We are a small firm that builds search aircraft to order for mountain rescue services, each aircraft for one named customer.
We need an unmanned single-rotor helicopter that looks for missing people where crewed helicopters cannot fly.

1. Ten a year. Customers repair it themselves with ordinary hand tools.
2. Take-off mass 25 kg, the limit of our customers' flight class. Of this, 10 kg is for payload and for fuel or batteries together, search set included.
3. Hover at full mass at 3,000 m. Work in rain and from -40 to +40 °C.
4. Two hours of search without landing.
5. Carry the search set that our customers already use: two cameras of 29 x 29 x 30 mm with lenses 16 mm across, their computer of 30 x 44 x 60 mm, and a phone locator of 88 x 56 x 40 mm. Each camera needs a free cone of 60 degrees straight down.
6. Main rotor no more than 2.5 m across, for small landing spots. Stowed in a van: 2.3 m long, 0.6 m wide, 0.7 m high.
7. Stand 3 g in flight, and a level touchdown at 3 g.
8. If the drive fails, it must stay steerable on the way down. If control is lost, a second system with its own supply must bring it down at 8 m/s or less.
9. Two people start it, and refuel or recharge it, in the field without taking off a cover.
10. Build cost under 35,000 euros without the search set. Tooling must pay for itself at ten a year.
11. We assemble and have a small machine shop. Suppliers nearby cast, forge, weld, laminate, mould, spin, print, machine, cut gears, form sheet and tube, and work wood.

# The design

## What 25 kg asks in thin air

The weight is 245 N. A rotor of 2.2 m sweeps 3.80 m². At 3,000 m, with air of 0.91 kg/m³, ideal hover power is 245 x √(245 / (2 x 0.91 x 3.80)) = 1.46 kW. At 62 % efficiency that is 2.35 kW, and 2.0 kW at sea level. A 1.8 m rotor would need 2.9 kW. The permitted 2.5 m would save 0.3 kW, but it lengthens blades and boom by 150 mm each.

The rotor turns at 1,300 rpm (136 rad/s), so its tips move at 150 m/s and hover at 3,000 m takes 17 N m. A blade of about 0.54 kg, with its mass centred at 0.61 m, pulls 0.54 x 136² x 0.61 = 6.1 kN. A 3 g touchdown puts 368 N on each skid.

## Main choices

| Choice | Taken | Rejected | Why it loses |
|---|---|---|---|
| Energy | petrol flat twin, 80 cm³, 5.5 kW | batteries | 2.5 kW for 2 h is 5 kWh, or 25 kg at 0.2 kWh/kg |
| Reduction | belt 24:36, then gears 17:79 | one gear pair | the same pinion needs a wheel 240 mm across; this one has 162 |
| Tail drive | toothed belt, turned a quarter | shaft and bevel gears | two more gear sets with housings |
| Main blades | routed wood, brass edge | moulded laminate | needs a mould and a cure for each blade |
| Tanks | printed and lined | rotomoulded | two moulds for ten aircraft a year |

The cost aim decides the last two rows.

## From 9,060 rpm to the mast

The total ratio is 1.5 x 4.65 = 6.97. The governor allows 28 N m at the mast and 32 at peak. Peak tooth force is 32 / 0.079 = 405 N. On acetal teeth 20 wide, of module 2 and form factor 0.43, that gives 24 MPa. A steel pinion against acetal runs without an oil bath; its life has to be tested.

A freewheel in the driven pulley lets layshaft, mast and tail belt keep turning when the engine stops. A centrifugal clutch leaves the rotors at rest at idle. The mast is 15 mm steel in two sealed bearings, with a thrust bearing for lift. Its M4 cross bolt at the hub sees 32 / 0.015 = 2.1 kN in each shear plane, or 170 MPa.

## Holding 6.1 kN at each blade

Each grip turns on a steel spindle. A needle thrust bearing of 19 kN static capacity passes the pull to an M6 end screw, at 6,100 / 20.1 = 303 MPa. Around that screw's thread the spindle keeps 22 mm², at 277 MPa. Preload, the threads' notches and start-stop fatigue come on top, and have to be worked out before release. The spindle flaps 4 degrees each way on a 6 mm pin, against rubber rings.

The M6 blade bolt alone would load the wood with 6,100 / (6.1 x 18) = 56 MPa, enough to crush spruce. Bonded 7075 plates are therefore meant to carry the pull into the root; a pull test, also wet and at -40 °C, must show that the bond holds. The blades swing 119 degrees about their bolts: with one parked aft, the other two fold beside it.

## Moving the pitch

| Control | Needed (estimate, to be tested) | Available |
|---|---|---|
| Three swash servos | 3 N m per blade at a 32 mm lever: 94 N each | 3.2 N m on a 20 mm horn: 160 N peak, 80 N lasting |
| Tail servo | 0.23 N m before friction | 1.6 N m peak, 0.8 lasting |

Full pitch is thus a short-time load for the swash servos.

## Tail and boom

The tail shaft lies 1,370 behind the mast, so peak torque needs 32 / 1.37 = 23 N of side thrust. The boom is a 42 x 1 tube, braced 671 behind the mast. Behind the braces it sees 23 x 0.70 = 16 N m, or 13 MPa. In plan, 1,370 - 1,100 - 230 = 40 mm parts the two discs; with a boom 60 mm shorter they would overlap by 20. With a main blade drooped by 4 degrees, about 80 mm remains between them, where the shorter boom would leave 30, before the blade bends. How far it bends must be calculated before the first runs, and the gap watched in them.

## Fuel, frame and landing

The tanks stand on both sides of the mast, so burning fuel hardly moves the balance. Together they hold about 4.5 L, or 3.4 kg. At 2.5 kW and an assumed 0.5 kg/kWh that lasts 2.7 h.

Two 2 mm side frames, 80 apart, hold gearbox, engine and boom on straight cross pieces. The legs are 5 mm plate. Their tops are forked, and the rear prong carries about 220 N. At its outer bolt it sees 220 x 143 mm = 31 N m on 46 mm of net width, or about 160 MPa.

## Pieces and how they are made

| Family | Material | Process | What it asks of the shape |
|---|---|---|---|
| Floor, side frames | 7075 | laser | flat, holes and windows only |
| Legs | 7075 | laser, rolled | one thickness, inside radius 50 |
| Hub, grips, pitch arms, swash rings | 7075 | turned, milled | round seats, cutter radii in corners |
| Bearing block, deck, tower | 6061 | milled, turned | each bearing seat open to one side |
| Mast, spindles | 42CrMo4 | turned, ground | plain steps |
| Main gear | acetal | turned, hobbed | open rim |
| Boom, braces, rail, skids | 6061 tube | sawn, bent | constant section |
| Main blades | spruce | routed | constant section, no twist |
| Tail blades | phenolic laminate | routed | flat root |
| Tanks, parachute housing | PA12 | printed | walls of 1.8 and 1.5 |
| Canopy halves | PC-ABS, 1.5 | thermoformed, trimmed | each half leaves its tool sideways |

Printed nylon is porous, so each tank gets a 0.2 mm fuel-proof epoxy liner and a leak test at 50 mbar.

Engine, clutch, belts, bearings, servos, parachute and the electronics except the power board are bought.

## Power, leads and hoses

A 200 W generator and a 14.8 V battery feed one board, which takes about 7 A in flight: 104 W. Each servo of the flight controls has its own fuse. Looms run between the side frames and are tied clear of the starter dog. The avionics box stands on wire rope at about 8 Hz. At the rotor's 21.7 Hz it receives 1 / ((21.7/8)² - 1) = 16 % of the shake. Fuel runs from both tanks through a filtered header tank to the carburettor.

## Assembly and service

Floor, cameras and one side frame come first, then the gearbox, the other frame and the engine. Boom, tail, rotor head, tanks, legs, canopy and blades follow. The endless tail belt goes over the layshaft before deck and mast close it in, so changing it means opening the gearbox. The main belt slides on from above, because the driven pulley has no flanges.

## Check against the brief

| Need | Verdict |
|---|---|
| 1. Repair with hand tools | missed in part: the units unbolt with hand tools, but pressed and bonded bearings need a workshop, and the tail belt is a long job; we therefore stock parts with such bearings as spares with the bearings in |
| 2. 25 kg, with 10 kg for fuel and payload | missed: the budget with the 0.6 kg search set aboard is 15.7 kg, the pieces add up to about 17.9, and 7.7 kg remains for fuel and payload, search set included. The missing 2.3 kg has no cheap cure: will 3.7 kg beside search set and full tanks, less what the parachute's swivel adds, do for the buyer? |
| 3. Hover at 3,000 m | to be tested; 2.35 kW at the rotor, from about 4.1 kW of engine in that air |
| 3. Rain, -40 to +40 °C | to be tested; ball and thrust bearings are sealed, shielded or packed with cold grease |
| 4. Two hours | to be tested; 2.7 h worked out |
| 5. Search set and view | met with the cameras at rest; the locator stays only 3 mm outside the cone, so the sway on their rubber buffers in flight is to be tested |
| 6. Rotor and stowed size | met: 2.2 m; 2.13 x 0.52 x 0.62 m folded; the height is open until the parachute has its new place |
| 7. 3 g | to be tested; the leg beams are highest in the landing gear, at about 230 MPa |
| 8. Steerable without drive | to be tested |
| 8. Second descent system | missed: 12 m² gives √(2 x 245 / (0.91 x 12 x 0.8)) = 7.5 m/s at 3,000 m, which a drop test must confirm, but the loaded bridle would cross the disc of the still turning rotor. Parachute and launcher must move onto a swivel above the rotor head, with a battery and arming switch of their own, and be fired by radio, as no wire passes the solid mast; whether the mast stands the opening pull, the lines stay untwisted, and the pack fits the 80 mm left in the van, has to be worked out |
| 9. Start and refuel | refuelling met, by couplings below the canopy; starting to be tested: a hexagon is reached through the floor, with 231 mm under it. With the throttle open, the rotor would start above whoever held a short starter there. The crew's geared starter, which we supply with the aircraft, therefore has an angle head that fits into this height, on a 2 m shaft: the disc ends 0.88 m ahead of the hexagon, which leaves 2 - 0.88 = 1.1 m, and one leans forward to hold it |
| 10. Cost | not costed, nor is it shown that the tooling pays for itself at ten a year: pieces, labour and canopy tools need prices before release; wood blades, flat plates and printed tanks serve it |

Two more estimates need a run: blade flutter above 1,560 rpm, and tail shaft whirl at 8,150 rpm against 6,040 in use.

The model that follows still lacks the parachute's move above the rotor head, and the crew's starter with its angle head and shaft. I hold back its release until the parachute is settled, the spindles' threaded ends are worked out, the cost is priced and the buyer has answered on the mass.

design.py (build123d, millimetres) builds the pieces and their assembly, and ends with product, the parts list, where each made piece names the folder of its shop programs. Its other words: bodies: what moves as one, the first standing still; joins: how the copies of a body hold; joints: a tree, each at 0 in the pose drawn; stops: copies that meet at the end of a range; loops: pins that close a linkage; couples: gears, screws, belts and cables; cables: drawn only; order: each copy with the way it comes from, and how far; show: about six seconds of the product at work; yearly: how many are made in a year; spec: the ratings, loads, sizes and flows of such a product; drives: what moves each axis; tools: tool points with their payload; balances: it walks, flies, swims or balances. Part 1 of 5:

FILE: design.py
"""Search-and-rescue helicopter with a flat-twin engine, three main blades and three tail blades."""
import math
from bisect import bisect
from functools import cache
from itertools import combinations

from build123d import *


# ---------------------------------------------------------------- main sizes
# The mast is the z axis and the tail points to +x.
ROTOR_R, HUB_Z = 1100, 592
BOOM_D, BOOM_WALL, BOOM_Z = 42, 1, 366
TAIL_R, TAIL_Y, TAIL_ANGLE = 230, 100, 7
FRAME_Y, PLATE = 40, 2  # half the width between the side frames, and their thickness
FLOOR_Z = 233  # top of the floor plate
GEAR_MODULE, GEAR_TEETH, PINION_TEETH = 2, 79, 17
LAY_X = -GEAR_MODULE * (GEAR_TEETH + PINION_TEETH) / 2
MAIN_BELT_PITCH, MAIN_BELT_W, ENGINE_TEETH, DRIVEN_TEETH = 5, 15, 24, 36  # HTD 5M, 400 long
ENGINE_X, ENGINE_Z = LAY_X - 124.6, 348
TAIL_BELT_PITCH, TAIL_BELT_W, TAIL_BELT_TEETH, TAIL_PULLEY_TEETH = 3, 9, 1007, 30  # HTD 3M
TAIL_X = LAY_X + TAIL_BELT_PITCH * (TAIL_BELT_TEETH - TAIL_PULLEY_TEETH) / 2
THIRDS, SIDES = (0, 120, 240), (-1, 1)
UP, DOWN, AFT, FORE = (0, 0, 1), (0, 0, -1), (1, 0, 0), (-1, 0, 0)
ON, UNDER = (Align.CENTER, Align.CENTER, Align.MIN), (Align.CENTER, Align.CENTER, Align.MAX)
PITCH = {2.5: 0.45, 3: 0.5, 4: 0.7, 5: 0.8, 6: 1, 8: 1.25}  # ISO metric coarse
CLEAR = {2.5: 2.9, 3: 3.4, 4: 4.5, 5: 5.5, 6: 6.6, 8: 9}
LEAD = 0.5  # lead-in chamfer of seats and shaft ends
PRESS, LIGHT_PRESS = 0.02, 0.01  # what a seat is under its pin or bearing, and under a bearing of 22 or less
BOND = 0.03  # play of a seat that is bonded with retaining compound


# ---------------------------------------------------------------- ways to draw
def cos(degrees):
    return math.cos(math.radians(degrees))


def sin(degrees):
    return math.sin(math.radians(degrees))


def polar(r, degrees):
    return r * cos(degrees), r * sin(degrees)


def at(point, way=UP, x=None):
    """A place whose z axis points the given way."""
    return Location(Plane(point, x_dir=x, z_dir=way))


def out(x, y, z, side):
    """A place on the left (-1) or right (1) side that faces outward."""
    return at((x, side * y, z), (0, side, 0), AFT)


def radial(r, degrees, z=0):
    """A place that faces away from the z axis, with its x axis upward."""
    return at((*polar(r, degrees), z), (*polar(1, degrees), 0), UP)


def along(rows, x):
    """The other values of the rows at x, on a smooth curve that never overshoots them."""
    k = min(max(bisect([r[0] for r in rows], x) - 1, 0), len(rows) - 2)
    step = rows[k + 1][0] - rows[k][0]
    t, values = (x - rows[k][0]) / step, []
    for i in range(1, len(rows[0])):
        rate = [(b[i] - a[i]) / (b[0] - a[0]) for a, b in zip(rows, rows[1:])]
        slope = [rate[0], *(2 * p * q / (p + q) if p * q > 0 else 0 for p, q in zip(rate, rate[1:])), rate[-1]]
        values.append((1 + 2 * t) * (1 - t) ** 2 * rows[k][i] + t * (1 - t) ** 2 * step * slope[k] + t * t * (3 - 2 * t) * rows[k + 1][i] + t * t * (t - 1) * step * slope[k + 1])
    return values


def rounded(corners, radius=0):
    """A face from corners (u, v), or (u, v, radius) where it has a radius of its own."""
    face = Face(Wire.make_polygon([c[:2] for c in corners]))
    for u, v, *own in corners:
        if r := own[0] if own else radius:
            face = face.fillet_2d(r, [face.vertices().sort_by_distance((u, v, 0))[0]])
    return face if face.normal_at().Z > 0 else -face


def both_sides(half):
    """An outline from its corners on the side of +v."""
    return [*half, *((u, -v, *r) for u, v, *r in reversed(half) if v)]


def profile(*corners):
    """The half section of a turned piece, from corners (r, z), or (r, z, chamfer)."""
    points = []
    for k, (r, z, *size) in enumerate(corners):
        for other in (corners[k - 1], corners[(k + 1) % len(corners)]) if size else (None,):
            share = size[0] / math.dist((r, z), other[:2]) if other else 0
            points.append((r + (other[0] - r) * share, z + (other[1] - z) * share) if other else (r, z))
    return points


def turn(points, mode=Mode.ADD):
    add(Solid.revolve(Face(Wire.make_polygon([(r, 0, z) for r, z in points])), 360, Axis.Z), mode=mode)


def hole(d, depth, lead=0):
    """Drills down from each current location."""
    turn([(0, 0), (d / 2 + lead, 0), *([(d / 2, -lead)] if lead else []), (d / 2, -depth), (0, -depth)], Mode.SUBTRACT)


def thread_room(d, depth):
    """A blind thread and the tap drill's room under it, as (r, depth)."""
    core, deep = (d - PITCH[d]) / 2, depth + 3 * PITCH[d]
    return [(d / 2, 0), (d / 2, depth), (core, depth), (core, deep), (0, deep + 0.6 * core)]


def tapped(d, depth):
    turn([(0, 0), *((r, -z) for r, z in thread_room(d, depth))], Mode.SUBTRACT)


def bar(a, b, d, mode=Mode.ADD):
    way = Vector(b) - Vector(a)
    add(Solid.make_cylinder(d / 2, way.length, Plane(a, z_dir=way)), mode=mode)


def block(x0, x1, y0, y1, z0, z1, radius=0, mode=Mode.ADD):
    """A box between its faces, with its upright edges rounded."""
    face = rounded([(x0, y0), (x1, y0), (x1, y1), (x0, y1)], radius)
    add(Solid.extrude(face, (0, 0, z1 - z0)).moved(Pos(0, 0, z0)), mode=mode)


def mirrored(piece):
    with BuildPart() as other:
        add(piece.mirror(Plane.XZ))
    return other.part


# ---------------------------------------------------------------- standard parts
CAP_HEAD = {2.5: (4.5, 2), 3: (5.5, 2.5), 4: (7, 3), 5: (8.5, 4), 6: (10, 5), 8: (13, 6)}  # ISO 4762: head, key
BUTTON_HEAD = {3: (5.7, 1.65, 2), 4: (7.6, 2.2, 2.5), 5: (9.5, 2.75, 3)}  # ISO 7380: head, height, key
LOCKNUT = {3: (5.5, 2.4, 4), 4: (7, 3.2, 5), 5: (8, 4.7, 6.2), 6: (10, 5.2, 7)}  # ISO 10511: across flats, hexagon, height
THIN_NUT = {3: 1.5, 4: 2, 5: 2.5}  # ISO 4035: height


def key_socket(key, top, depth):
    extrude(Pos(0, 0, top) * rounded([polar(key / 2 / cos(30), 60 * k) for k in range(6)]), -depth, mode=Mode.SUBTRACT)


@cache
def cap_screw(d, length):
    head, key = CAP_HEAD[d]
    with BuildPart() as screw:
        turn(profile((0, -length), (d / 2, -length, 0.12 * d), (d / 2, 0), (head / 2, 0), (head / 2, d, 0.08 * d), (0, d)))
        key_socket(key, d, 0.55 * d)
    return screw.part


@cache
def button_screw(d, length):
    head, high, key = BUTTON_HEAD[d]
    with BuildPart() as screw:
        turn(profile((0, -length), (d / 2, -length, 0.12 * d), (d / 2, 0), (head / 2, 0), (head / 2, 0.15 * high), (0.42 * head, 0.55 * high), (0.62 * key, high), (0, high)))
        key_socket(key, high, 0.6 * high)
    return screw.part


@cache
def tapping_screw(d, length):
    with BuildPart() as screw:
        turn(profile((0, -length), (d / 2, d - length), (d / 2, 0), (0.95 * d, 0), (0.95 * d, 0.72 * d, 0.3 * d), (0, 0.72 * d)))
        with Locations(Pos(0, 0, 0.72 * d), Pos(0, 0, 0.72 * d) * Rot(0, 0, 90)):
            Box(d, 0.2 * d, 0.4 * d, align=UNDER, mode=Mode.SUBTRACT)
    return screw.part


@cache
def shoulder_screw(d, length, thread, thread_length, head, high):
    with BuildPart() as screw:
        turn(profile((0, -length - thread_length), (thread / 2, -length - thread_length, 0.4), (thread / 2, -length), (d / 2, -length), (d / 2, 0), (head / 2, 0), (head / 2, high, 0.3), (0, high)))
        key_socket(d / 2, high, high / 2)
    return screw.part


@cache
def set_screw(d, length):
    with BuildPart() as screw:
        turn(profile((0, -length), (d / 2, -length, 0.12 * d), (d / 2, 0), (0, 0)))
        key_socket(d / 2, 0, d / 2)
    return screw.part


@cache
def pin(d, length, down=False):
    """A dowel, which stands on z = 0, or a threaded rod, which hangs from it."""
    low = -length if down else 0
    with BuildPart() as rod:
        turn(profile((0, low), (d / 2, low, 0.1 * d), (d / 2, low + length, 0.1 * d), (0, low + length)))
    return rod.part


@cache
def locknut(d):
    flats, hexagon, high = LOCKNUT[d]
    with BuildPart() as nut:
        with BuildSketch():
            RegularPolygon(flats / 2, 6, major_radius=False)
        extrude(amount=hexagon)
        Cylinder(0.46 * flats, high, align=ON)
        Cylinder(d / 2, high, align=ON, mode=Mode.SUBTRACT)
    return nut.part


@cache
def thin_nut(d):
    with BuildPart() as nut:
        with BuildSketch():
            RegularPolygon(LOCKNUT[d][0] / 2, 6, major_radius=False)
            Circle(d / 2, mode=Mode.SUBTRACT)
        extrude(amount=THIN_NUT[d])
    return nut.part


@cache
def hexagon_bolt(d, length):
    with BuildPart() as bolt:
        with BuildSketch():
            RegularPolygon(LOCKNUT[d][0] / 2, 6, major_radius=False)
        extrude(amount=0.7 * d)
        turn(profile((0, -length), (d / 2, -length, 0.12 * d), (d / 2, 0), (0, 0)))
    return bolt.part


@cache
def ring(bore, outside, high, down=False):
    """A washer, shim, sleeve or insert."""
    with BuildPart() as piece:
        Cylinder(outside / 2, high, align=UNDER if down else ON)
        Cylinder(bore / 2, 2 * high, mode=Mode.SUBTRACT)
    return piece.part


def inner_ring(bore, outside, width):
    return ring(bore, bore + 0.32 * (outside - bore), width)


@cache
def outer_ring(bore, outside, width, flange=0):
    inside = (bore + 0.32 * (outside - bore)) / 2 + 0.15
    with BuildPart() as piece:
        turn(profile((inside, 0), *([(outside / 2 + 1, 0), (outside / 2 + 1, flange), (outside / 2, flange)] if flange else [(outside / 2, 0, 0.2)]), (outside / 2, width, 0.2), (inside, width)))
    return piece.part


@cache
def thrust_race(bore, outside, high):
    """The housing washer of a thrust ball bearing, with its cage of balls."""
    with BuildPart() as race:
        turn([(bore / 2 + 0.2, 0), (outside / 2, 0), (outside / 2, 0.3 * high), (bore / 2 + 0.2, 0.3 * high)])
        turn([(bore / 2 + 0.5, 0.42 * high), (outside / 2 - 0.3, 0.42 * high), (outside / 2 - 0.3, 0.58 * high), (bore / 2 + 0.5, 0.58 * high)])
        with Locations((0, 0, 0.49 * high)), PolarLocations((bore + outside) / 4, 8):
            Sphere(0.21 * high)
    return race.part


@cache
def thrust_washer(bore, outside, high):
    with BuildPart() as washer:
        turn([(bore / 2, 0.7 * high), (outside / 2 - 0.1, 0.7 * high), (outside / 2 - 0.1, high), (bore / 2, high)])
    return washer.part


NEEDLE_D = 2


@cache
def needle_race(bore, outside, high):
    """The housing washer of a needle thrust bearing, with its cage of needles."""
    washer = (high - NEEDLE_D) / 2
    with BuildPart() as race:
        turn([(bore / 2 + 0.1, 0), (outside / 2, 0), (outside / 2, washer), (bore / 2 + 0.1, washer)])
        turn([(bore / 2 + 0.2, washer + 0.5), (outside / 2 - 0.2, washer + 0.5), (outside / 2 - 0.2, washer + 1.5), (bore / 2 + 0.2, washer + 1.5)])
        for angle in range(0, 360, 40):
            bar(*[(*polar(r, angle), high / 2 - 0.02) for r in (bore / 2 + 1, outside / 2 - 1)], NEEDLE_D)
    return race.part


@cache
def needle_washer(bore, outside, high):
    with BuildPart() as washer:
        turn([(bore / 2, (high + NEEDLE_D) / 2), (outside / 2, (high + NEEDLE_D) / 2), (outside / 2, high), (bore / 2, high)])
    return washer.part


@cache
def o_ring(bore, cord):
    with BuildPart() as seal:
        Torus((bore + cord) / 2, cord / 2)
    return seal.part


BALL_D, BALL_HALF, LINK_REACH, LINK_THREAD = 7, 4.5, 16, 9  # M3 ball link


@cache
def link_ball(d=BALL_D, half=BALL_HALF, bore=3):
    with BuildPart() as ball:
        Sphere(d / 2)
        Cylinder(0.65 * bore, 2 * half)
        Cylinder(bore / 2, 2 * d, mode=Mode.SUBTRACT)
    return ball.part


@cache
def make_ball_link():
    with BuildPart() as link:
        Cylinder(5.5, 3)
        block(4, 9, -2.5, 2.5, -1.5, 1.5)
        bar((6.5, 0, 0), (LINK_REACH, 0, 0), 5.4)
        Sphere(BALL_D / 2 + 0.03, mode=Mode.SUBTRACT)
        bar((LINK_REACH - LINK_THREAD, 0, 0), (LINK_REACH, 0, 0), 3, Mode.SUBTRACT)
    return link.part


@cache
def radius_link(length):
    """A ball at one end and, square to it, a plain eye at the other."""
    with BuildPart() as link:
        Cylinder(5.5, 3)
        block(4, length - 3, -1.9, 1.9, -1.5, 1.5)
        block(9, length - 2.5, -1.9, 1.9, -2.5, 2.5)
        bar((length, -1.9, 0), (length, 1.9, 0), 8)
        Sphere(BALL_D / 2 + 0.03, mode=Mode.SUBTRACT)
        bar((length, -2, 0), (length, 2, 0), 4.06, Mode.SUBTRACT)
    return link.part


# length, width, length over the ears, hole pitch along and across, top above and bottom below the ears, shaft from the near end
STANDARD_SERVO, MINI_SERVO = (40.4, 20, 54.5, 49.5, 10, 10, 26.7, 10.1), (35.5, 15, 49, 43, 0, 7, 22, 8)
EAR, HORN, HORN_RISE = 2.5, 20, 6.6  # ear thickness, horn length, and the horn's face above the case


def servo_holes(servo):
    length, _, _, pitch, across, _, _, shaft = servo
    return sorted({(shaft - length / 2 + a * pitch / 2, b * across / 2) for a in SIDES for b in SIDES})


@cache
def servo_case(servo):
    length, width, ears, _, _, top, bottom, shaft = servo
    with BuildPart() as case:
        block(shaft - length, shaft, -width / 2, width / 2, -bottom, top, 1.5)
        block(shaft - (length + ears) / 2, shaft + (ears - length) / 2, -width / 2, width / 2, 0, EAR, 1.5)
        with Locations((0, 0, top)):
            Cylinder(0.32 * width, 1.6, align=ON)
        with Locations((0, 0, top + 1.6)):
            hole(6, 4)
        with Locations((0, 0, EAR)), Locations(*servo_holes(servo)):
            hole(CLEAR[3], EAR)
    return case.part


@cache
def servo_output(servo, length):
    """The output shaft with its aluminium horn, which points to +x."""
    top = servo[5]
    with BuildPart() as horn:
        turn([(0, top - 2.3), (2.97, top - 2.3), (2.97, top + 2), (4.5, top + 2), (4.5, top + HORN_RISE), (2.7, top + HORN_RISE), (2.2, top + HORN_RISE + 1.4), (0, top + HORN_RISE + 1.4)])
        with BuildSketch(Plane.XY.offset(top + HORN_RISE)):
            SlotCenterPoint((length / 2, 0), (length, 0), 7)
            with Locations((length, 0)):
                Circle(1.5, mode=Mode.SUBTRACT)
        extrude(amount=-3.5)
    return horn.part


def pitch_radius(teeth, pitch):
    return teeth * pitch / 2 / math.pi


def pulley_rim(teeth, pitch, belt, middle, flanged=True):
    """The toothed rim and both flanges of an HTD pulley."""
    tip, half, flange = pitch_radius(teeth, pitch) - 0.12 * pitch, belt / 2 + 1, 1 if pitch < 4 else 1.5
    grooves = [Pos(*polar(tip - 0.1 * pitch, 360 * k / teeth)) * Face(Wire.make_circle(0.3 * pitch)) for k in range(teeth)]
    extrude(Pos(0, 0, middle - half) * Face(Wire.make_circle(tip)).cut(*grooves).faces()[0], 2 * half, UP)
    if flanged:
        with Locations((0, 0, middle - half - flange), (0, 0, middle + half)):
            Cylinder(tip + 2.2, flange, align=ON)


@cache
def module(length, width, high):
    """The case of a bought electronic unit or battery."""
    with BuildPart() as case:
        Box(length, width, high, align=ON)
        fillet(case.edges().filter_by(Axis.Z), min(length, width) / 10)
        chamfer(case.edges().group_by(Axis.Z)[-1], 0.8)
    return case.part


@cache
def strap(width, high, band):
    """A strap or cable tie round a load of this width and height."""
    with BuildPart() as loop:
        with BuildSketch(Plane.YZ):
            RectangleRounded(width + 2.4, high + 2.4, 1.5)
            Rectangle(width, high, mode=Mode.SUBTRACT)
        extrude(amount=band / 2, both=True)
    return loop.part


@cache
def make_buffer():
    """Rubber buffer 15 x 15 with a stud below and a tapped hole above."""
    with BuildPart() as buffer:
        turn([(0, -10), (2, -10), (2, 0), (7.5, 0), (7.5, 2), (6.8, 7.5), (7.5, 13), (7.5, 15), (2, 15), (2, 10), (0, 10)])
    return buffer.part


# ---------------------------------------------------------------- canopy
CANOPY_WALL, CANOPY_SEAM = 1.5, 0.15
NOSE_X, NOSE_Z, CANOPY_END = -533, 346, 336
CANOPY_RAILS = [  # the creases from the spine to the keel, each as (x, y, z) after the nose
    [(-510, 0, 374), (-475, 0, 408), (-428, 0, 449), (-380, 0, 483), (-331, 0, 510), (-282, 0, 529), (-230, 0, 538), (-120, 0, 544), (-40, 0, 543), (110, 0, 549), (230, 0, 541), (336, 0, 529)],
    [(-510, 10, 369), (-475, 21, 399), (-428, 33, 438), (-380, 44, 470), (-331, 52, 497), (-282, 59, 517), (-230, 64, 528), (-125, 68, 536), (-55, 72, 528), (30, 79, 537), (120, 84, 537), (230, 90, 530), (336, 92, 522)],
    [(-510, 19, 361), (-475, 41, 382), (-428, 66, 409), (-380, 88, 435), (-331, 107, 457), (-282, 120, 470), (-230, 129, 477), (-120, 139, 477), (-60, 149, 480), (20, 158, 484), (120, 152, 492), (230, 136, 505), (336, 113, 518)],
    [(-510, 22, 357), (-475, 47, 377), (-428, 72, 402), (-380, 91, 423), (-331, 105, 440), (-282, 116, 451), (-230, 127, 458), (-120, 144, 460), (-60, 154, 464), (20, 161, 466), (120, 154, 478), (230, 137, 497), (336, 114, 514)],
    [(-510, 25, 352), (-475, 55, 369), (-428, 89, 389), (-380, 117, 402), (-345, 132, 409), (-282, 145, 423), (-230, 149, 428), (-120, 158, 419), (-60, 167, 406), (37, 167, 405), (150, 156, 442), (230, 140, 476), (336, 114, 509)],
    [(-510, 23, 341), (-475, 50, 332), (-428, 82, 319), (-380, 108, 305), (-345, 121, 296), (-282, 134, 286), (-230, 139, 287), (-120, 147, 294), (21, 148, 322), (131, 140, 368), (273, 104, 416), (336, 90, 436)],
    [(-510, 15, 335), (-475, 34, 319), (-428, 58, 299), (-380, 85, 282), (-331, 108, 269), (-282, 122, 264), (-120, 135, 270), (21, 130, 298), (273, 88, 396), (336, 76, 416)],
    [(-510, 0, 326), (-475, 0, 305), (-428, 0, 281), (-380, 0, 261), (-331, 0, 247), (-282, 0, 243), (-120, 0, 248), (21, 0, 274), (273, 0, 376), (336, 0, 398)],
]
CANOPY_CROWNS = [0.012, 0.03, -0.02, 0.05, 0.035, -0.02, 0.02]  # of the panels between the creases, as a share of their width
CANOPY_SWELLS = [  # faceted swellings: their ridge, and the ring of points where they sink into the side
    ([(-196, 184, 360), (-112, 175, 440)], [(-232, 139, 420), (-40, 144, 484), (12, 160, 398), (-92, 145, 297), (-232, 128, 325)]),  # cheek over the tank
    ([(-204, 154, 428), (-160, 150, 454)], [(-214, 123, 464), (-100, 136, 479), (-120, 145, 448), (-212, 142, 400), (-244, 138, 418)]),  # gill
    ([(-168, 101, 520), (-128, 100, 525)], [(-265, 78, 503), (-118, 58, 536), (-72, 96, 508), (-120, 118, 488), (-190, 112, 487)]),  # hump before the mast
]
CANOPY_EDGE = [  # the lower and rear edge in side view, as (x, z, radius)
    (-400, 252, 0), (-277, 252, 0), (-277, 275, 8), (-346, 294, 6), (-349, 412, 14), (-262, 422, 60), (-199, 358, 40),
    (-94, 308, 6), (21, 338, 90), (118, 384, 120), (273, 426, 8), (324, 517, 0), (324, 560, 0),
]
CANOPY_SCRAP = [(400, 560), (400, 220), (CANOPY_EDGE[0][0], 220)]  # closes the edge round what is trimmed off
MAST_OPENING = (-84, 76, 64, 30)  # front, rear, half width, corner radius
CANOPY_POSTS = [(-139, 178, 398), (-106, 167, 356), (158, 154, 438)]
CANOPY_HOLE, SEAT_R = 7, 8


def canopy_points(x):
    """Crease, crown, crease and so on, round the right half at x."""
    creases = [Vector(x, *along([(NOSE_X - 2, 0, NOSE_Z), *rail], x)) for rail in CANOPY_RAILS]
    points = [creases[0]]
    for a, b, crown in zip(creases, creases[1:], CANOPY_CROWNS):
        points += [(a + b) / 2 + Vector(1, 0, 0).cross(b - a) * crown, b]
    return points


def canopy_section(x, wall):
    points = canopy_points(x)
    if wall and x < NOSE_X + 5:
        points = [p + Vector(x - NOSE_X, 0, 0) for p in canopy_points(NOSE_X)]
    elif wall:
        ahead = [b - a for a, b in zip(canopy_points(x - 1), canopy_points(x + 1))]
        moved = []
        for k, p in enumerate(points):
            normals = [ahead[k].cross(points[j + 1] - points[j]).normalized() for j in (k - 1, k) if 0 <= j < len(points) - 1]
            mean = sum(normals, Vector()) / len(normals)
            way = Vector(0, mean.Y if 0 < k < len(points) - 1 else 0, mean.Z).normalized()
            moved.append(p - way * (wall / way.dot(mean)))
        points = moved
    back = [p - Vector(0, 6 + 2 * wall, 0) for p in (points[-1], points[0])]
    panels = [Edge.make_spline(points[k:k + 3], parameters=[0, 0.5, 1]) for k in range(0, len(points) - 1, 2)]
    return Wire([*panels, *(Edge.make_line(a, b) for a, b in zip([points[-1], *back], [*back, points[0]]))])


def swelling(ridge, rim, wall):
    """The convex body between ridge, rim and a point inside the canopy, with each flat facet set in by the wall."""
    middle = (Vector(ridge[0]) + Vector(ridge[1])) / 2
    corners = [*map(Vector, (*ridge, *rim)), middle - Vector(0, 70, 0.45 * (ridge[0][2] - 400))]
    tent = Solid.make_box(400, 400, 400).moved(Pos(middle - Vector(200, 200, 200)))
    for u, v, w in combinations(corners, 3):
        for facet in (Plane(u, z_dir=(v - u).cross(w - u) * side) for side in SIDES):
            if all(facet.to_local_coords(corner).Z < 1e-6 for corner in corners):
                tent = tent.split(facet.offset(-wall - 0.1), Keep.BOTTOM)
    return tent


@cache
def canopy_body(wall=0):
    """The right half as a solid; with a wall, the room inside it, which is also the forming tool."""
    count = 52
    stations = [NOSE_X + (CANOPY_END - NOSE_X) * (k / count) ** 1.25 + wall * (1.3 * max(0, 1 - k / 4) + (k == count)) for k in range(count + 1)]
    with BuildPart() as body:
        add(Solid.make_loft([canopy_section(x, wall) for x in stations]))
        for ridge, rim in CANOPY_SWELLS:
            add(swelling(ridge, rim, wall))
        with Locations(*[out(x, y - wall, z, 1) for x, y, z in CANOPY_POSTS]):  # flat seats for the grommets
            Cone(SEAT_R + 12 - 0.4 * wall, SEAT_R - 0.4 * wall, 12, align=UNDER)
            Cone(SEAT_R - 1 + 0.4 * wall, SEAT_R + 11 + 0.4 * wall, 12, align=ON, mode=Mode.SUBTRACT)
    return body.part


@cache
def make_canopy_right():
    front, rear, half, radius = MAST_OPENING
    with BuildPart() as canopy:
        add(canopy_body())
        add(canopy_body(CANOPY_WALL), mode=Mode.SUBTRACT)
        split(bisect_by=Plane.XZ.offset(-CANOPY_SEAM / 2), keep=Keep.BOTTOM)
        with BuildSketch(Plane.XZ):
            add(rounded([*CANOPY_EDGE, *CANOPY_SCRAP]))
            with Locations(*[(x, z) for x, _, z in CANOPY_POSTS]):
                Circle(CANOPY_HOLE / 2)
        extrude(amount=220, both=True, mode=Mode.SUBTRACT)
        block(front, rear, -half, half, 500, 580, radius, Mode.SUBTRACT)
    return canopy.part


def make_canopy_left():
    return mirrored(make_canopy_right())


LUG_W, LUG_TONGUE, LUG_BOSS, INSERT_D = 26, 3, (12, 8), 5  # the lugs that join the halves at spine and keel
SEAM_JOINTS = [((MAST_OPENING[0] + 7, 20, 536), UP), ((-342, 0, 263), DOWN)]  # where the two lugs meet, and the way that their screw faces
SEAM_PADS = [(-116, -88, 534), (-385, -357, 273)]  # front, rear and free face of the pad that is bonded into the shell


@cache
def make_seam_lug(k, side):
    """The right one ends in a boss with an insert, the left one in a tongue that lies on it."""
    ((x, y, z), way), (front, rear, face), (width, high) = SEAM_JOINTS[k], SEAM_PADS[k], LUG_BOSS
    room = canopy_body(CANOPY_WALL).moved(Pos(0, 0, -way[2] * CANOPY_SEAM))
    pad = (Solid.make_box(rear - front, LUG_W, 30).moved(Pos(front, 1, face - 30 * k)) & room).solid()
    tip = sorted((z, z + way[2] * (LUG_TONGUE if side < 0 else -high)))
    arm = sorted((z + way[2] * (LUG_TONGUE if side < 0 else 0), z - way[2] * high))
    with BuildPart() as lug:
        add(pad if side > 0 else pad.mirror(Plane.XZ))
        block(rear - 6, x + width / 2, *sorted((side * 8, side * 18)), *arm, 2)
        block(x - width / 2, x + width / 2, min(y - width / 2, side * 12), max(y + width / 2, side * 12), *tip, 2)
        with Locations(at((x, y, z + way[2] * LUG_TONGUE * (side < 0)), way)):
            hole(*((CLEAR[4], LUG_TONGUE) if side < 0 else (INSERT_D, high)))
    return lug.part


POST_D, POST_TAP, GROMMET_LIP = 8, (4, 10), 1.5
POST_ROOTS = (FRAME_Y + PLATE, FRAME_Y + PLATE, 106)  # on the side frame, and on the parachute housing
POST_LENGTHS = [y - CANOPY_WALL - GROMMET_LIP - root for (_, y, _), root in zip(CANOPY_POSTS, POST_ROOTS)]


def post_profile(k):
    length, room = POST_LENGTHS[k], thread_room(*POST_TAP)
    return profile(*room[:0:-1], (2, 0), (POST_D / 2, 0, LEAD), (POST_D / 2, length, LEAD), *((r, length - z) for r, z in room))


@cache
def make_canopy_post(k):
    with BuildPart() as post:
        turn(post_profile(k))
    return post.part


@cache
def grommet(bore, seat, panel):
    with BuildPart() as rubber:
        lip = seat / 2 + 1.5
        turn(profile((bore / 2, -GROMMET_LIP), (lip, -GROMMET_LIP, 0.5), (lip, 0), (seat / 2, 0), (seat / 2, panel), (lip, panel), (lip, panel + GROMMET_LIP, 0.5), (bore / 2, panel + GROMMET_LIP)))
    return rubber.part


POSTS = [[out(x, root, z, side) for side in SIDES] for (x, _, z), root in zip(CANOPY_POSTS, POST_ROOTS)]
POST_SCREWS = [out(x, FRAME_Y, z, side) * Rot(180, 0, 0) for side in SIDES for x, _, z in CANOPY_POSTS[:2]]
POST_STUDS = [post * Pos(0, 0, 8) for post in POSTS[2]]
GROMMETS = [out(x, y - CANOPY_WALL, z, side) for side in SIDES for x, y, z in CANOPY_POSTS]
CANOPY_SCREWS = [place * Pos(0, 0, CANOPY_WALL + GROMMET_LIP) for place in GROMMETS]
SEAM_INSERTS = [at(*seam) for seam in SEAM_JOINTS]
SEAM_SCREWS = [place * Pos(0, 0, LUG_TONGUE) for place in SEAM_INSERTS]


# ---------------------------------------------------------------- landing gear
SKID_D, SKID_WALL, SKID_Y = 18, 1.5, 253
SKID_BENDS, SKID_TIPS, SKID_RISE, SKID_R = (-315, 262), (68, 91), 12, 120  # where the ends turn up, their lengths, angle and radius
FOOT_X, FOOT_Z, FOOT_BOLTS, FOOT_BOLT_Z = -98, 22, 26, 39
SADDLE_L, SADDLE_SCREWS, SADDLE_LUG = 156, 68, (78, 6, 48)
RIVET_NUT = (6, 6.9, 0.5, 10, 4.5)  # M4 with a reduced head: hole, head, its height, length under it, thread
LEG_T, LEG_R, LEG_SLOPE = 5, 50, 55
LEG_INNER_Y, LEG_KNEE_Y, LEG_BOLTS_Y = 40, 155, (54, 110)
BEAM_X, BEAM_W, BEAM_H, BEAM_L, BEAM_WINDOW = (-54, 64), 20, 10, 240, 11
BEAM_Z = FLOOR_Z - PLATE - BEAM_H
LEG_EDGES = [(0, -78, 92), (88, -78, 90), (129, -80, 71), (180, -91, 13), (249, -118, -38), (297, -135, -57), (338, -137, -59)]  # along the leg from its top: front and rear edge
LEG_FORK = [(-2, -30, 40), (88, -29, 38), (118, -29, 20), (140, -31, -3)]  # the gap between its prongs, which ends round
LEG_MID_R, LEG_TOP_Z = LEG_R + LEG_T / 2, BEAM_Z - LEG_T / 2
LEG_TURNS = (LEG_SLOPE, 90 - LEG_SLOPE)
LEG_TANGENTS = [LEG_MID_R * sin(a / 2) / cos(a / 2) for a in LEG_TURNS]
LEG_SLANT = (SKID_Y - LEG_KNEE_Y) / cos(LEG_SLOPE)
LEG_RUNS = [(LEG_KNEE_Y - LEG_INNER_Y - LEG_TANGENTS[0], 0), (LEG_MID_R * math.radians(LEG_TURNS[0]), LEG_TURNS[0]), (LEG_SLANT - sum(LEG_TANGENTS), 0),
            (LEG_MID_R * math.radians(LEG_TURNS[1]), LEG_TURNS[1]), (LEG_TOP_Z - LEG_SLANT * sin(LEG_SLOPE) - LEG_TANGENTS[1] - FOOT_Z, 0)]  # length, turn
LEG_L = sum(length for length, _ in LEG_RUNS)
LEG_HOLES = [*((x, y - LEG_INNER_Y) for x in BEAM_X for y in LEG_BOLTS_Y), *((FOOT_X + k * FOOT_BOLTS, LEG_L - FOOT_BOLT_Z + FOOT_Z) for k in SIDES)]


def skid_end(k):
    """The front (0) or rear (1) tip, and the way it points."""
    way = Vector(SIDES[k] * cos(SKID_RISE), 0, sin(SKID_RISE))
    return Vector(SKID_BENDS[k], 0, 0) + way * SKID_TIPS[k], way


@cache
def make_skid():
    (front, way), (rear, _) = skid_end(0), skid_end(1)
    with BuildPart() as skid:
        with BuildLine() as path:
            FilletPolyline(front, (SKID_BENDS[0], 0, 0), (SKID_BENDS[1], 0, 0), rear, radius=SKID_R)
        with BuildSketch(Plane(front, z_dir=way)):
            Circle(SKID_D / 2)
            Circle(SKID_D / 2 - SKID_WALL, mode=Mode.SUBTRACT)
        sweep(path=path.wire())
        with Locations(*[(FOOT_X + k * SADDLE_SCREWS, 0, SKID_D / 2) for k in SIDES]):
            hole(RIVET_NUT[0], SKID_D / 2)
    return skid.part


@cache
def make_rivet_nut():
    """The collar that folds out behind the tube's wall is left off"""
    body, head, high, length, threaded = RIVET_NUT
    with BuildPart() as nut:
        turn(profile((2, -length), (body / 2, -length, 0.4), (body / 2, 0), (head / 2, 0), (head / 2, high), (2.35, high), (2.35, threaded - length), (2, threaded - length)))
    return nut.part


@cache
def make_skid_plug():
    with BuildPart() as plug:
        turn(profile((0, -10), (SKID_D / 2 - SKID_WALL + 0.25, -10, 1), (SKID_D / 2 - SKID_WALL + 0.25, 0), (SKID_D / 2, 0), (SKID_D / 2, 3, 1.5), (0, 3)))
    return plug.part


SADDLE_LOW, SADDLE_TOP = 6.5, FOOT_Z - SKID_D / 2  # above the skid's axis


@cache
def make_saddle():
    length, thick, top = SADDLE_LUG
    with BuildPart() as saddle:
        block(-SADDLE_L / 2, SADDLE_L / 2, -LEG_T / 2 - thick, LEG_T / 2 + thick, SADDLE_LOW, SADDLE_TOP, 5)
        block(-length / 2, length / 2, -LEG_T / 2 - thick, -LEG_T / 2, SADDLE_TOP, top - SKID_D / 2, 2)
        bar((-SADDLE_L, 0, 0), (SADDLE_L, 0, 0), SKID_D + 0.1, Mode.SUBTRACT)
        with Locations(*[(k * SADDLE_SCREWS, 0, SADDLE_TOP) for k in SIDES]):
            hole(CLEAR[4], SADDLE_TOP)
        with Locations(*[at((k * SADDLE_SCREWS, 0, 0), DOWN) for k in SIDES]):
            hole(RIVET_NUT[1] + 0.6, SKID_D / 2 + RIVET_NUT[2])
        with Locations(*[out(k * FOOT_BOLTS, LEG_T / 2 + thick, FOOT_BOLT_Z - SKID_D / 2, -1) for k in SIDES]):
            hole(CLEAR[5], thick)
    return saddle.part


def leg_plane(s):
    """The right leg's middle surface, s from its top: x runs aft, y runs down the leg, z points out of it."""
    y, z, slope = LEG_INNER_Y, LEG_TOP_Z, 0
    for k, (length, bend) in enumerate(LEG_RUNS):
        run = s if k == len(LEG_RUNS) - 1 else min(s, length)
        more = bend * run / length
        chord = 2 * LEG_MID_R * sin(more / 2) if bend else run
        y, z, slope, s = y + chord * cos(slope + more / 2), z - chord * sin(slope + more / 2), slope + more, s - run
    return Plane((0, y, z), x_dir=AFT, z_dir=(0, sin(slope), cos(slope)))


def leg_band(rows, first, last, count):
    """A band that follows the leg between two edges, square to its surface."""
    sections = []
    for k in range(count + 1):
        s = first + (last - first) * k / count
        (x0, x1), plane = along(rows, s), leg_plane(s)
        sections.append(Wire.make_polygon([plane.from_local_coords((x, 0, h)) for x, h in ((x0, -LEG_T), (x1, -LEG_T), (x1, LEG_T), (x0, LEG_T))]))
    return Solid.make_loft(sections)


@cache
def make_leg_right():
    stations = [sum(length for length, _ in LEG_RUNS[:k]) for k in range(len(LEG_RUNS) + 1)]
    skin = lambda s, h: leg_plane(s).from_local_coords((-160, 0, h))
    edges = [Edge.make_line(skin(s, -LEG_T / 2), skin(s, LEG_T / 2)) for s in (0, LEG_L)]
    for (_, bend), a, b in zip(LEG_RUNS, stations, stations[1:]):
        edges += [Edge.make_three_point_arc(skin(a, h), skin((a + b) / 2, h), skin(b, h)) if bend else Edge.make_line(skin(a, h), skin(b, h)) for h in (-LEG_T / 2, LEG_T / 2)]
    end, x0, x1 = LEG_FORK[-1]
    with BuildPart() as leg:
        extrude(Face(Wire(edges)), 280, AFT)
        add(leg_band(LEG_EDGES, -2, LEG_L + 2, 34), mode=Mode.INTERSECT)
        add(leg_band(LEG_FORK, -1, end, 36), mode=Mode.SUBTRACT)
        with Locations(leg_plane(end).location * Pos((x0 + x1) / 2, -1, 0)):
            Cylinder((x1 - x0) / 2 + 1, 2 * LEG_T, mode=Mode.SUBTRACT)
        with Locations(*[leg_plane(s).location * Pos(x, 0, 0) for x, s in LEG_HOLES]):
            Cylinder(CLEAR[5] / 2, 2 * LEG_T, mode=Mode.SUBTRACT)
    return leg.part


def make_leg_left():
    return mirrored(make_leg_right())


BLOCK, BLOCK_HOLES = 12, 26  # cross blocks between the side frames


@cache
def make_leg_beam():
    with BuildPart() as beam:
        block(-BEAM_W / 2, BEAM_W / 2, -BEAM_L / 2, BEAM_L / 2, 0, BEAM_H, 5)
        with Locations(*[at((0, k * y, 0), DOWN) for k in SIDES for y in LEG_BOLTS_Y]):
            hole(5, BEAM_H)
        with Locations(*[at((0, k * BLOCK_HOLES, 0), DOWN) for k in SIDES]):
            hole(CLEAR[4], BEAM_H)
            hole(8, 5)
        for k in SIDES:
            block(-BEAM_WINDOW / 2, BEAM_WINDOW / 2, *sorted((k * (LEG_BOLTS_Y[0] + 7), k * (LEG_BOLTS_Y[1] - 7))), 0, BEAM_H, 5.2, Mode.SUBTRACT)
    return beam.part


SKIDS = [Pos(0, side * SKID_Y, SKID_D / 2) for side in SIDES]
SKID_PLUGS = [skid * at(*skid_end(k)) for skid in SKIDS for k in (0, 1)]
SADDLES = [skid * Pos(FOOT_X, 0, 0) * Rot(0, 0, 90 - 90 * side) for skid, side in zip(SKIDS, SIDES)]
SADDLE_BOLTS, RIVET_NUTS = ([saddle * Pos(k * SADDLE_SCREWS, 0, z) for saddle in SADDLES for k in SIDES] for z in (SADDLE_TOP, SKID_D / 2))
FOOT_SCREWS = [out(FOOT_X + k * FOOT_BOLTS, SKID_Y + LEG_T / 2, FOOT_BOLT_Z, side) for side in SIDES for k in SIDES]
FOOT_NUTS = [place * Pos(0, 0, -LEG_T - SADDLE_LUG[1]) * Rot(180, 0, 0) for place in FOOT_SCREWS]
LEG_SCREWS = [at((x, side * y, BEAM_Z - LEG_T), DOWN) for side in SIDES for x in BEAM_X for y in LEG_BOLTS_Y]
BEAM_SCREWS = [at((x, side * BLOCK_HOLES, BEAM_Z + 5), DOWN) for x in BEAM_X for side in SIDES]

# ---------------------------------------------------------------- frame
FLOOR_BLOCKS = [(x, FLOOR_Z + BLOCK / 2) for x in (-256, *BEAM_X)]
TRAY_Z = 302
NOSE_BLOCKS = [(x, TRAY_Z - BLOCK / 2) for x in (-402, -352)]
SHELF_BLOCK, ANCHOR_BLOCK, JACK_BLOCK = (106, 262), (98, 414), (-161.5, 378)  # for the battery's shelf, the parachute's bridle and the engine's jack bolts
LOWER_Z, LOWER_H, LOWER_SCREWS = 336, 14, (-114, -48, 18)  # bearing block
DECK_Z, DECK_T, DECK_H, DECK_SCREWS = 438, 5, 17, (-114, -48, 50)  # top of the deck
MOUNT_Z, MOUNT_H, MOUNT_SCREWS, MOUNT_BORE = 294, 10, 14, 56  # engine mount
DOWEL, DOWEL_SEAT, LOWER_DOWELS, DECK_DOWELS = (4, 8), 4.02, (-103, 4), (-66, 38)  # they line bearing block and deck up through both side frames
DOWEL_SLOT = (5.5, 4.05)  # of each pair the rear dowel sits in a round hole, and the front one in a slot that points at it
CLAMP_X, CLAMP_L, CLAMP_H, CLAMP_GAP, CLAMP_SCREWS, CLAMP_BOLTS, CLAMP_EAR = (128, 305), 24, 24, 0.5, (7, 14), 28, 18.5
OUTRIGGER_X, OUTRIGGER_T, OUTRIGGER_Y, OUTRIGGER_SCREWS = 103, 10, 120, (300, 340, 380)
BRACE_FRONT, BRACE_REAR = (OUTRIGGER_X + OUTRIGGER_T / 2, 295), 671  # (x, z) on the outrigger, x on the boom
RAIL_D, RAIL_WALL, RAIL_Y, RAIL_Z, RAIL_END, RAIL_R = 18, 1, 85, 438, 448, 40
RAIL_START, RAIL_SCREW_X, RAIL_HOLE = OUTRIGGER_X - 4, BRACE_FRONT[0], 4.2
THROTTLE_X, THROTTLE_Z, LINK = ENGINE_X + 63, 333, 60  # carburettor's shaft; the push rods' length
THROTTLE_SERVO = at((THROTTLE_X, FRAME_Y, THROTTLE_Z - LINK), (0, -1, 0), UP)
SILENCER_LUGS, SILENCER_LUG_Z = (-320, -302), 288
TANK_FEET = [(x, y) for x in (-78, 84) for y in (62, 116)]
CAMERA_FEET = [(x, y) for x in (-39, 48) for y in (-28, 28)]
FLOOR_PORT, PORT_D = (103, 0), 14  # for the phone locator's lead
TIE_W, TIE_SLOT, FRAME_TIE_Z, FRAME_TIE_H, FRAME_TIE_SPANS = 3.6, 2.4, 243.5, 11, (11, 20)  # beside the starter dog a cable tie holds one loom to the left side frame, and two to the right
FLOOR_WINDOW = [(-94, 74), (-40, 74), (-40, 50), (50, 50), (50, 74), (94, 74), (94, 104), (50, 104), (50, 119), (-40, 119), (-40, 104), (-94, 104)]  # under each tank
LOCATOR, LOCATOR_X, LOCATOR_STRAPS, STRAP_W = (88, 56, 40), 62, (30, 88), 12
FRAME_OUTLINE = [(-264, FLOOR_Z), (114, FLOOR_Z), (114, 325), (127.5, 336), (127.5, 396), (96, DECK_Z - DECK_T), (3, DECK_Z - DECK_T, 1), (1, 429, 2), (-23, 429, 2), (-25, DECK_Z - DECK_T, 1), (-152, DECK_Z - DECK_T), (-168, 388), (-168, 316, 10),
                 (-290, 316, 20), (-330, TRAY_Z, 20), (-409, TRAY_Z), (-409, 289), (-345, 275, 20), (-312, 263, 8), (-274, 257, 8)]
FRAME_WINDOWS = [[(-76, 388), (76, 388), (76, 416), (-76, 416)], [(-256, 249), (-184, 249), (-184, 288), (-278, 288)], [(-143, 250), (-68, 250), (-68, 328), (-128, 328), (-128, 384), (-155, 384), (-155, 322), (-143, 310)],
                 [(-52, 250), (14, 250), (14, 328), (-52, 328)], [(28, 250), (94, 250), (94, 376), (32, 376)], [(-90, 357), (18, 357), (18, 378), (-90, 378)]]
UPPER_BLOCKS = [*NOSE_BLOCKS, SHELF_BLOCK, ANCHOR_BLOCK]
GEARBOX_HOLES = [*((x, LOWER_Z + LOWER_H / 2) for x in LOWER_SCREWS), *((x, DECK_Z - (DECK_H + DECK_T) / 2) for x in DECK_SCREWS)]
CLAMP_HOLES = [(CLAMP_X[0] - CLAMP_SCREWS[0], BOOM_Z + k * CLAMP_SCREWS[1]) for k in SIDES]
FRAME_BLOCK_HOLES = [*FLOOR_BLOCKS, *UPPER_BLOCKS, *GEARBOX_HOLES, *CLAMP_HOLES]
FRAME_SLOTS = [(ENGINE_X + k * MOUNT_SCREWS, MOUNT_Z + MOUNT_H / 2) for k in SIDES]  # the jack bolts push the engine along these to tension its belt
SILENCER_SLOTS = [(x, SILENCER_LUG_Z) for x in SILENCER_LUGS]  # the silencers go with it
FRAME_DOWELS = [*((x, LOWER_Z + LOWER_H / 2) for x in LOWER_DOWELS), *((x, DECK_Z - (DECK_H + DECK_T) / 2) for x in DECK_DOWELS)]
FRONT_DOWELS, REAR_DOWELS = FRAME_DOWELS[::2], FRAME_DOWELS[1::2]


def servo_window(servo):
    length, width, *_, shaft = servo
    return rounded([(shaft + 0.5, -width / 2 - 0.5), (shaft + 0.5, width / 2 + 0.5), (shaft - length - 0.5, width / 2 + 0.5), (shaft - length - 0.5, -width / 2 - 0.5)], 1.6)


@cache
def make_side_frame():
    with BuildPart() as frame:
        with BuildSketch():
            add(rounded(FRAME_OUTLINE, 3))
            add([rounded(window, 5) for window in FRAME_WINDOWS], mode=Mode.SUBTRACT)
            with Locations(*FRAME_BLOCK_HOLES, JACK_BLOCK, *[(BRACE_FRONT[0], z) for z in OUTRIGGER_SCREWS], *[(x, z) for x, _, z in CANOPY_POSTS[:2]]):
                Circle(CLEAR[4] / 2, mode=Mode.SUBTRACT)
            with Locations(*REAR_DOWELS):
                Circle(DOWEL_SEAT / 2, mode=Mode.SUBTRACT)
            with Locations(*FRONT_DOWELS):
                SlotOverall(*DOWEL_SLOT, mode=Mode.SUBTRACT)
            with Locations(*FRAME_SLOTS, *SILENCER_SLOTS):
                SlotCenterToCenter(4, CLEAR[4], mode=Mode.SUBTRACT)
            with Locations((ENGINE_X, FRAME_TIE_Z - (FRAME_TIE_H + TIE_SLOT) / 2)):
                SlotCenterToCenter(TIE_W, TIE_SLOT, mode=Mode.SUBTRACT)
            with Locations(Pos(THROTTLE_X, THROTTLE_Z - LINK) * Rot(0, 0, 90)):
                add(servo_window(MINI_SERVO), mode=Mode.SUBTRACT)
                with Locations(*servo_holes(MINI_SERVO)):
                    Circle(CLEAR[3] / 2, mode=Mode.SUBTRACT)
        extrude(amount=PLATE)
    return frame.part


@cache
def make_floor():
    with BuildPart() as floor:
        with BuildSketch():
            add(rounded(both_sides([(-268, 42), (-240, 56), (-124, 62), (-96, 128), (102, 128), (114, 70)]), 10))
            add(rounded(both_sides([(-244, 30), (-170, 30)]), 12), mode=Mode.SUBTRACT)  # the ground crew's starter reaches the crankshaft through this
            add(rounded(both_sides([(-31, 22), (-22, 36), (18, 36)]), 5), mode=Mode.SUBTRACT)  # the cameras look through this
            add(rounded(both_sides([(-86, 32), (-68, 32)]), 6), mode=Mode.SUBTRACT)
            add([rounded([(x, k * y) for x, y in FLOOR_WINDOW], 6) for k in SIDES], mode=Mode.SUBTRACT)
            with Locations(*[(x, k * BLOCK_HOLES) for x, _ in FLOOR_BLOCKS for k in SIDES], *[(x, k * y) for x, y in TANK_FEET for k in SIDES], *CAMERA_FEET):
                Circle(CLEAR[4] / 2, mode=Mode.SUBTRACT)
            with Locations(*[(x, k * (LOCATOR[1] / 2 + 1.2)) for x in LOCATOR_STRAPS for k in SIDES]):
                SlotCenterToCenter(STRAP_W, 2.4, mode=Mode.SUBTRACT)
            with Locations(FLOOR_PORT):
                Circle(PORT_D / 2, mode=Mode.SUBTRACT)
        extrude(amount=PLATE)
    return floor.part


@cache
def make_cross_block():
    with BuildPart() as piece:
        Box(BLOCK, 2 * FRAME_Y, BLOCK)
        with Locations(*[out(0, FRAME_Y, 0, side) for side in SIDES]):
            tapped(4, 7)
        with Locations(*[(0, side * BLOCK_HOLES, BLOCK / 2) for side in SIDES]):
            hole(4, BLOCK)
    return piece.part


@cache
def make_boom_clamp():
    """One half; the other is the same, turned over."""
    with BuildPart() as clamp:
        with BuildSketch(Plane.YZ):
            half = [(FRAME_Y, CLAMP_GAP), (FRAME_Y, CLAMP_EAR), (17, CLAMP_EAR, 6.5), (8, CLAMP_H, 16)]
            add(rounded([*half, *((-y, z, *r) for y, z, *r in reversed(half))]))
        extrude(amount=CLAMP_L / 2, both=True)
        bar((-CLAMP_L, 0, 0), (CLAMP_L, 0, 0), BOOM_D, Mode.SUBTRACT)
        for side, d in zip(SIDES, (CLEAR[4], 4)):
            with Locations((0, side * CLAMP_BOLTS, CLAMP_EAR)):
                hole(d, CLAMP_EAR)
        with Locations(*[out(k * CLAMP_SCREWS[0], FRAME_Y, CLAMP_SCREWS[1], side) for k in SIDES for side in SIDES]):
            tapped(4, 7)
    return clamp.part


STRUT_W, STRUT_PAD, STRUT_END = 14, 14, (236, 345)
CHEEK_HOLES = [(x, BOOM_Z + k * CLAMP_SCREWS[1]) for x in (CLAMP_X[0] + CLAMP_SCREWS[0], CLAMP_X[1] - CLAMP_SCREWS[0], CLAMP_X[1] + CLAMP_SCREWS[0]) for k in SIDES]
SWITCH_AT, MAIN_SWITCH_AT = (196, 396), (168, 392)  # the kill switch; the arming switch on the left and the master switch on the right

@cache
def make_boom_cheek():
    front, rear = CLAMP_X[0] + 0.5, CLAMP_X[1] + CLAMP_L / 2
    with BuildPart() as cheek:
        with BuildSketch():
            add(rounded([(front, 338), (224, 338), (232, 334), (rear, 338), (rear, 410), (292, 410), (288, 404), (front, 404)], 3))
            add(rounded([(146, 347), (216, 347), (228, 355), (288, 355), (288, 388), (190, 388), (182, 380), (146, 380)], 5), mode=Mode.SUBTRACT)
            with Locations(*CHEEK_HOLES, STRUT_END):
                Circle(CLEAR[4] / 2, mode=Mode.SUBTRACT)
            with Locations(SWITCH_AT):
                Circle(3.1, mode=Mode.SUBTRACT)
            with Locations(MAIN_SWITCH_AT):
                Circle(6.1, mode=Mode.SUBTRACT)
        extrude(amount=PLATE)
    return cheek.part


OUTRIGGER_EYE = 14  # from the rail's axis to the outside


@cache
def make_outrigger():
    """Lies with its x axis outward and its y axis upward."""
    inner, top = FRAME_Y + PLATE, RAIL_Z + OUTRIGGER_EYE
    with BuildPart() as piece:
        with BuildSketch():
            add(rounded([(inner, 290), (104, 290, 8), (110, 286), (OUTRIGGER_Y, 286), (OUTRIGGER_Y, 388), (RAIL_Y + OUTRIGGER_EYE, 420, 10), (RAIL_Y + OUTRIGGER_EYE, top, 11),
                         (RAIL_Y - OUTRIGGER_EYE, top, 11), (RAIL_Y - OUTRIGGER_EYE, 420, 10), (inner, 390)], 2))
            add(rounded([(inner + 13, 296), (OUTRIGGER_Y - 16, 296), (OUTRIGGER_Y - 6, 310), (OUTRIGGER_Y - 6, 386), (RAIL_Y + 4, 422), (RAIL_Y - 6, 422), (inner + 13, 394)], 6), mode=Mode.SUBTRACT)
        extrude(amount=OUTRIGGER_T / 2, both=True)
        with Locations((RAIL_Y, RAIL_Z, OUTRIGGER_T / 2)):
            hole(RAIL_D + 0.1, OUTRIGGER_T)
        bar((RAIL_Y, RAIL_Z, 0), (RAIL_Y, top, 0), 4, Mode.SUBTRACT)
        with Locations(*[at((inner, z, 0), FORE) for z in OUTRIGGER_SCREWS]):
            tapped(4, 7)
        with Locations(at((OUTRIGGER_Y, BRACE_FRONT[1], 0), AFT)):
            tapped(5, 10)
    return piece.part


STRUT_RUN, STRUT_OFFSET = math.dist(BRACE_FRONT, STRUT_END), OUTRIGGER_Y - FRAME_Y - PLATE
STRUT_R, STRUT_TIP = 3, 8


@cache
def make_strut():
    """Two pads, one STRUT_OFFSET above the other, with a slanted web between."""
    path = [(-STRUT_TIP, STRUT_OFFSET), (STRUT_PAD, STRUT_OFFSET), (STRUT_RUN - STRUT_PAD, 0), (STRUT_RUN + STRUT_TIP, 0)]
    shift = PLATE * math.tan(math.atan2(STRUT_OFFSET, STRUT_RUN - 2 * STRUT_PAD) / 2)
    with BuildPart() as strut:
        with BuildSketch(Plane.XZ):
            add(rounded([path[0], (*path[1], STRUT_R), (*path[2], STRUT_R + PLATE), path[3], (path[3][0], PLATE), (path[2][0] + shift, PLATE, STRUT_R),
                         (path[1][0] + shift, STRUT_OFFSET + PLATE, STRUT_R + PLATE), (-STRUT_TIP, STRUT_OFFSET + PLATE)]))
        extrude(amount=STRUT_W / 2, both=True)
        for place, d in (((0, 0, STRUT_OFFSET + PLATE), CLEAR[5]), ((STRUT_RUN, 0, PLATE), CLEAR[4])):
            with Locations(place):
                hole(d, PLATE)
    return strut.part


def wall(y):
    """The place of a plate that is drawn in side view and lies from y to y + PLATE."""
    return at((0, y + PLATE, 0), (0, -1, 0), AFT)


WALLS = [wall(-FRAME_Y - PLATE), wall(FRAME_Y)]
CROSS_BLOCKS = [*(Pos(x, 0, z) for x, z in (*FLOOR_BLOCKS, *UPPER_BLOCKS)), Pos(JACK_BLOCK[0], 0, JACK_BLOCK[1]) * Rot(0, 90, 0)]
JACK_BLOCK_SCREWS = [out(JACK_BLOCK[0], FRAME_Y + PLATE, JACK_BLOCK[1], side) for side in SIDES]
RAIL_SCREWS = [Pos(RAIL_SCREW_X, side * RAIL_Y, RAIL_Z - RAIL_D / 2 + RAIL_WALL + 25.15) for side in SIDES]  # through the rail's upper wall, and tight against its lower one
FLOOR_SCREWS = [at((FLOOR_BLOCKS[0][0], side * BLOCK_HOLES, FLOOR_Z - PLATE), DOWN) for side in SIDES]
FRAME_SCREWS = {(side, x, z): out(x, FRAME_Y + PLATE, z, side) for side in SIDES for x, z in (*FRAME_BLOCK_HOLES, *FRAME_SLOTS)}
LOW_SCREWS = [place for (_, x, z), place in FRAME_SCREWS.items() if abs(x) < 100 and z < 390]  # button heads, which keep clear of the tanks
DOWELS = [out(x, FRAME_Y + PLATE - DOWEL[1], z, side) for side in SIDES for x, z in FRAME_DOWELS]
CHEEK_SCREWS = [out(x, FRAME_Y + PLATE, z, side) for side in SIDES for x, z in CHEEK_HOLES]
BOOM_CLAMPS = [Pos(x, 0, BOOM_Z) * Rot(turned, 0, 0) for x in CLAMP_X for turned in (0, 180)]
CLAMP_PINCHES = [clamp * Pos(0, -CLAMP_BOLTS, CLAMP_EAR) for clamp in BOOM_CLAMPS]
OUTRIGGERS = [at((BRACE_FRONT[0], 0, 0), (side, 0, 0), (0, side, 0)) for side in SIDES]
OUTRIGGER_BOLTS = [out(BRACE_FRONT[0], FRAME_Y, z, side) * Rot(180, 0, 0) for side in SIDES for z in OUTRIGGER_SCREWS]
STRUTS = [at((BRACE_FRONT[0], side * (FRAME_Y + PLATE), BRACE_FRONT[1]), (0, side, 0), (STRUT_END[0] - BRACE_FRONT[0], 0, STRUT_END[1] - BRACE_FRONT[1])) for side in SIDES]
STRUT_SCREWS = [strut * Pos(STRUT_RUN, 0, PLATE) for strut in STRUTS]
STRUT_NUTS = [strut * Pos(STRUT_RUN, 0, -PLATE) * Rot(180, 0, 0) for strut in STRUTS]

# ---------------------------------------------------------------- fuel tanks
TANK_Z, TANK_WALL = (240, 386), 1.8
TANK_LINER, LINER_COATS = 0.2, 2  # sintered nylon is porous, so each tank is sealed inside, through neck and nipples, by a slush-coated liner of fuel-proof novolac epoxy
LEAK_MBAR, LEAK_MINUTES, SOAK_HOURS = 50, 10, 24  # each tank, with its inserts, coupling and stopper in it, holds air without a bubble, and then dyed fuel without a stain
TANK_PLAN = [(-94, 47, 6), (98, 47, 6), (98, 131, 10), (25, 141, 120), (-94, 134, 12)]
TANK_RIBS, RIB_X, RIB_RISE = (266, 296, 326), 25, 16  # the chevrons: heights of their points, where these lie, and the rise to either end
TANK_FILLER, TANK_VENT, TANK_OUTLET = (62, 100), (84, 70), (72, 248)
FILLER_D, NIPPLE_D, NIPPLE_BORE, NIPPLE_L = 20, 5, 3, 10  # the nipples take 4 x 6 hose
FILL_AT, FILL_D, FILL_BOSS = (95, 258), 10, (15, 6)  # each tank is filled and drained through a self-sealing coupling in its rear wall, below the canopy


def tank_body(wall=0, back=0):
    face = rounded([(x + wall * (1 if x < 0 else -1) * (x != RIB_X), y + (wall if y < 100 else -wall - back), r - wall) for x, y, r in TANK_PLAN])
    body = Solid.extrude(face, (0, 0, TANK_Z[1] - TANK_Z[0] - 2 * wall)).moved(Pos(0, 0, TANK_Z[0] + wall))
    return body.fillet(4.1 - wall, [e for e in body.edges() if e.bounding_box().size.Z < 1])


def chevrons(half):
    bands = [[(-84, z + RIB_RISE + half), (RIB_X, z + half), (88, z + RIB_RISE + half), (88, z + RIB_RISE - half), (RIB_X, z - half), (-84, z + RIB_RISE - half)] for z in TANK_RIBS]
    return [Solid.extrude(Plane.XZ.offset(-120) * rounded([(x + math.copysign(half, x) * (x != RIB_X), z) for x, z in band]), (0, 30, 0)) for band in bands]


@cache
def make_tank_right():
    room = tank_body(TANK_WALL).cut(*[band - tank_body(TANK_WALL + 0.01, 2.2) for band in chevrons(3.8)])
    with BuildPart() as tank:
        add(tank_body())
        add(room, mode=Mode.SUBTRACT)
        add([band - tank_body(-0.01, 2.2) for band in chevrons(1.8)], mode=Mode.SUBTRACT)
        with Locations(*[(x, y, FLOOR_Z) for x, y in TANK_FEET]):
            Cylinder(6, TANK_Z[0] - FLOOR_Z + 3, align=ON)
            Cylinder(INSERT_D / 2, 7.5, align=ON, mode=Mode.SUBTRACT)
        with Locations(Pos(*TANK_FILLER, TANK_Z[1] + NIPPLE_L)):
            Cylinder(FILLER_D / 2 + 2.5, NIPPLE_L + 1, align=UNDER)
            hole(FILLER_D, NIPPLE_L + TANK_WALL + 0.5)
        with Locations(Pos(*TANK_VENT, TANK_Z[1] + NIPPLE_L), at((TANK_PLAN[0][0] - NIPPLE_L, *TANK_OUTLET), FORE)):
            turn([(0, 0), (NIPPLE_D / 2, 0), (NIPPLE_D / 2 + 0.5, -4), (NIPPLE_D / 2, -4), (NIPPLE_D / 2, -NIPPLE_L - 1), (0, -NIPPLE_L - 1)])
            hole(NIPPLE_BORE, NIPPLE_L + TANK_WALL + 0.5)
        with Locations(at((TANK_PLAN[1][0] + FILL_BOSS[1], *FILL_AT), AFT)):
            Cylinder(FILL_BOSS[0] / 2, FILL_BOSS[1] + 1, align=UNDER)
            hole(FILL_D + 0.1, FILL_BOSS[1] + TANK_WALL + 0.5)
    return tank.part


def make_tank_left():
    return mirrored(make_tank_right())


@cache
def make_tank_plug():
    """Shuts the opening that the tank is cleaned through; a finger pulls it by its ring."""
    with BuildPart() as plug:
        turn(profile((0, -9), (FILLER_D / 2 + 0.25, -9, 1), (FILLER_D / 2 + 0.25, 0), (13, 0), (13, 3, 1), (0, 3)))
        with BuildSketch(Plane.XZ):
            with Locations((0, 13)):
                Circle(12.5)
                Circle(9, mode=Mode.SUBTRACT)
        extrude(amount=2, both=True)
    return plug.part


@cache
def make_fuel_coupling():
    with BuildPart() as coupling:
        turn(profile((2, -8), (FILL_D / 2, -8, LEAD), (FILL_D / 2, 0), (5.5, 0), (5.5, 10), (4.5, 10), (4.5, 12), (5.5, 12), (5.5, 16, LEAD), (3, 16), (3, 11), (0, 11), (0, 9), (2, 9)))
        with BuildSketch():
            RegularPolygon(7, 6, major_radius=False)
            Circle(4, mode=Mode.SUBTRACT)
        extrude(amount=4)
    return coupling.part
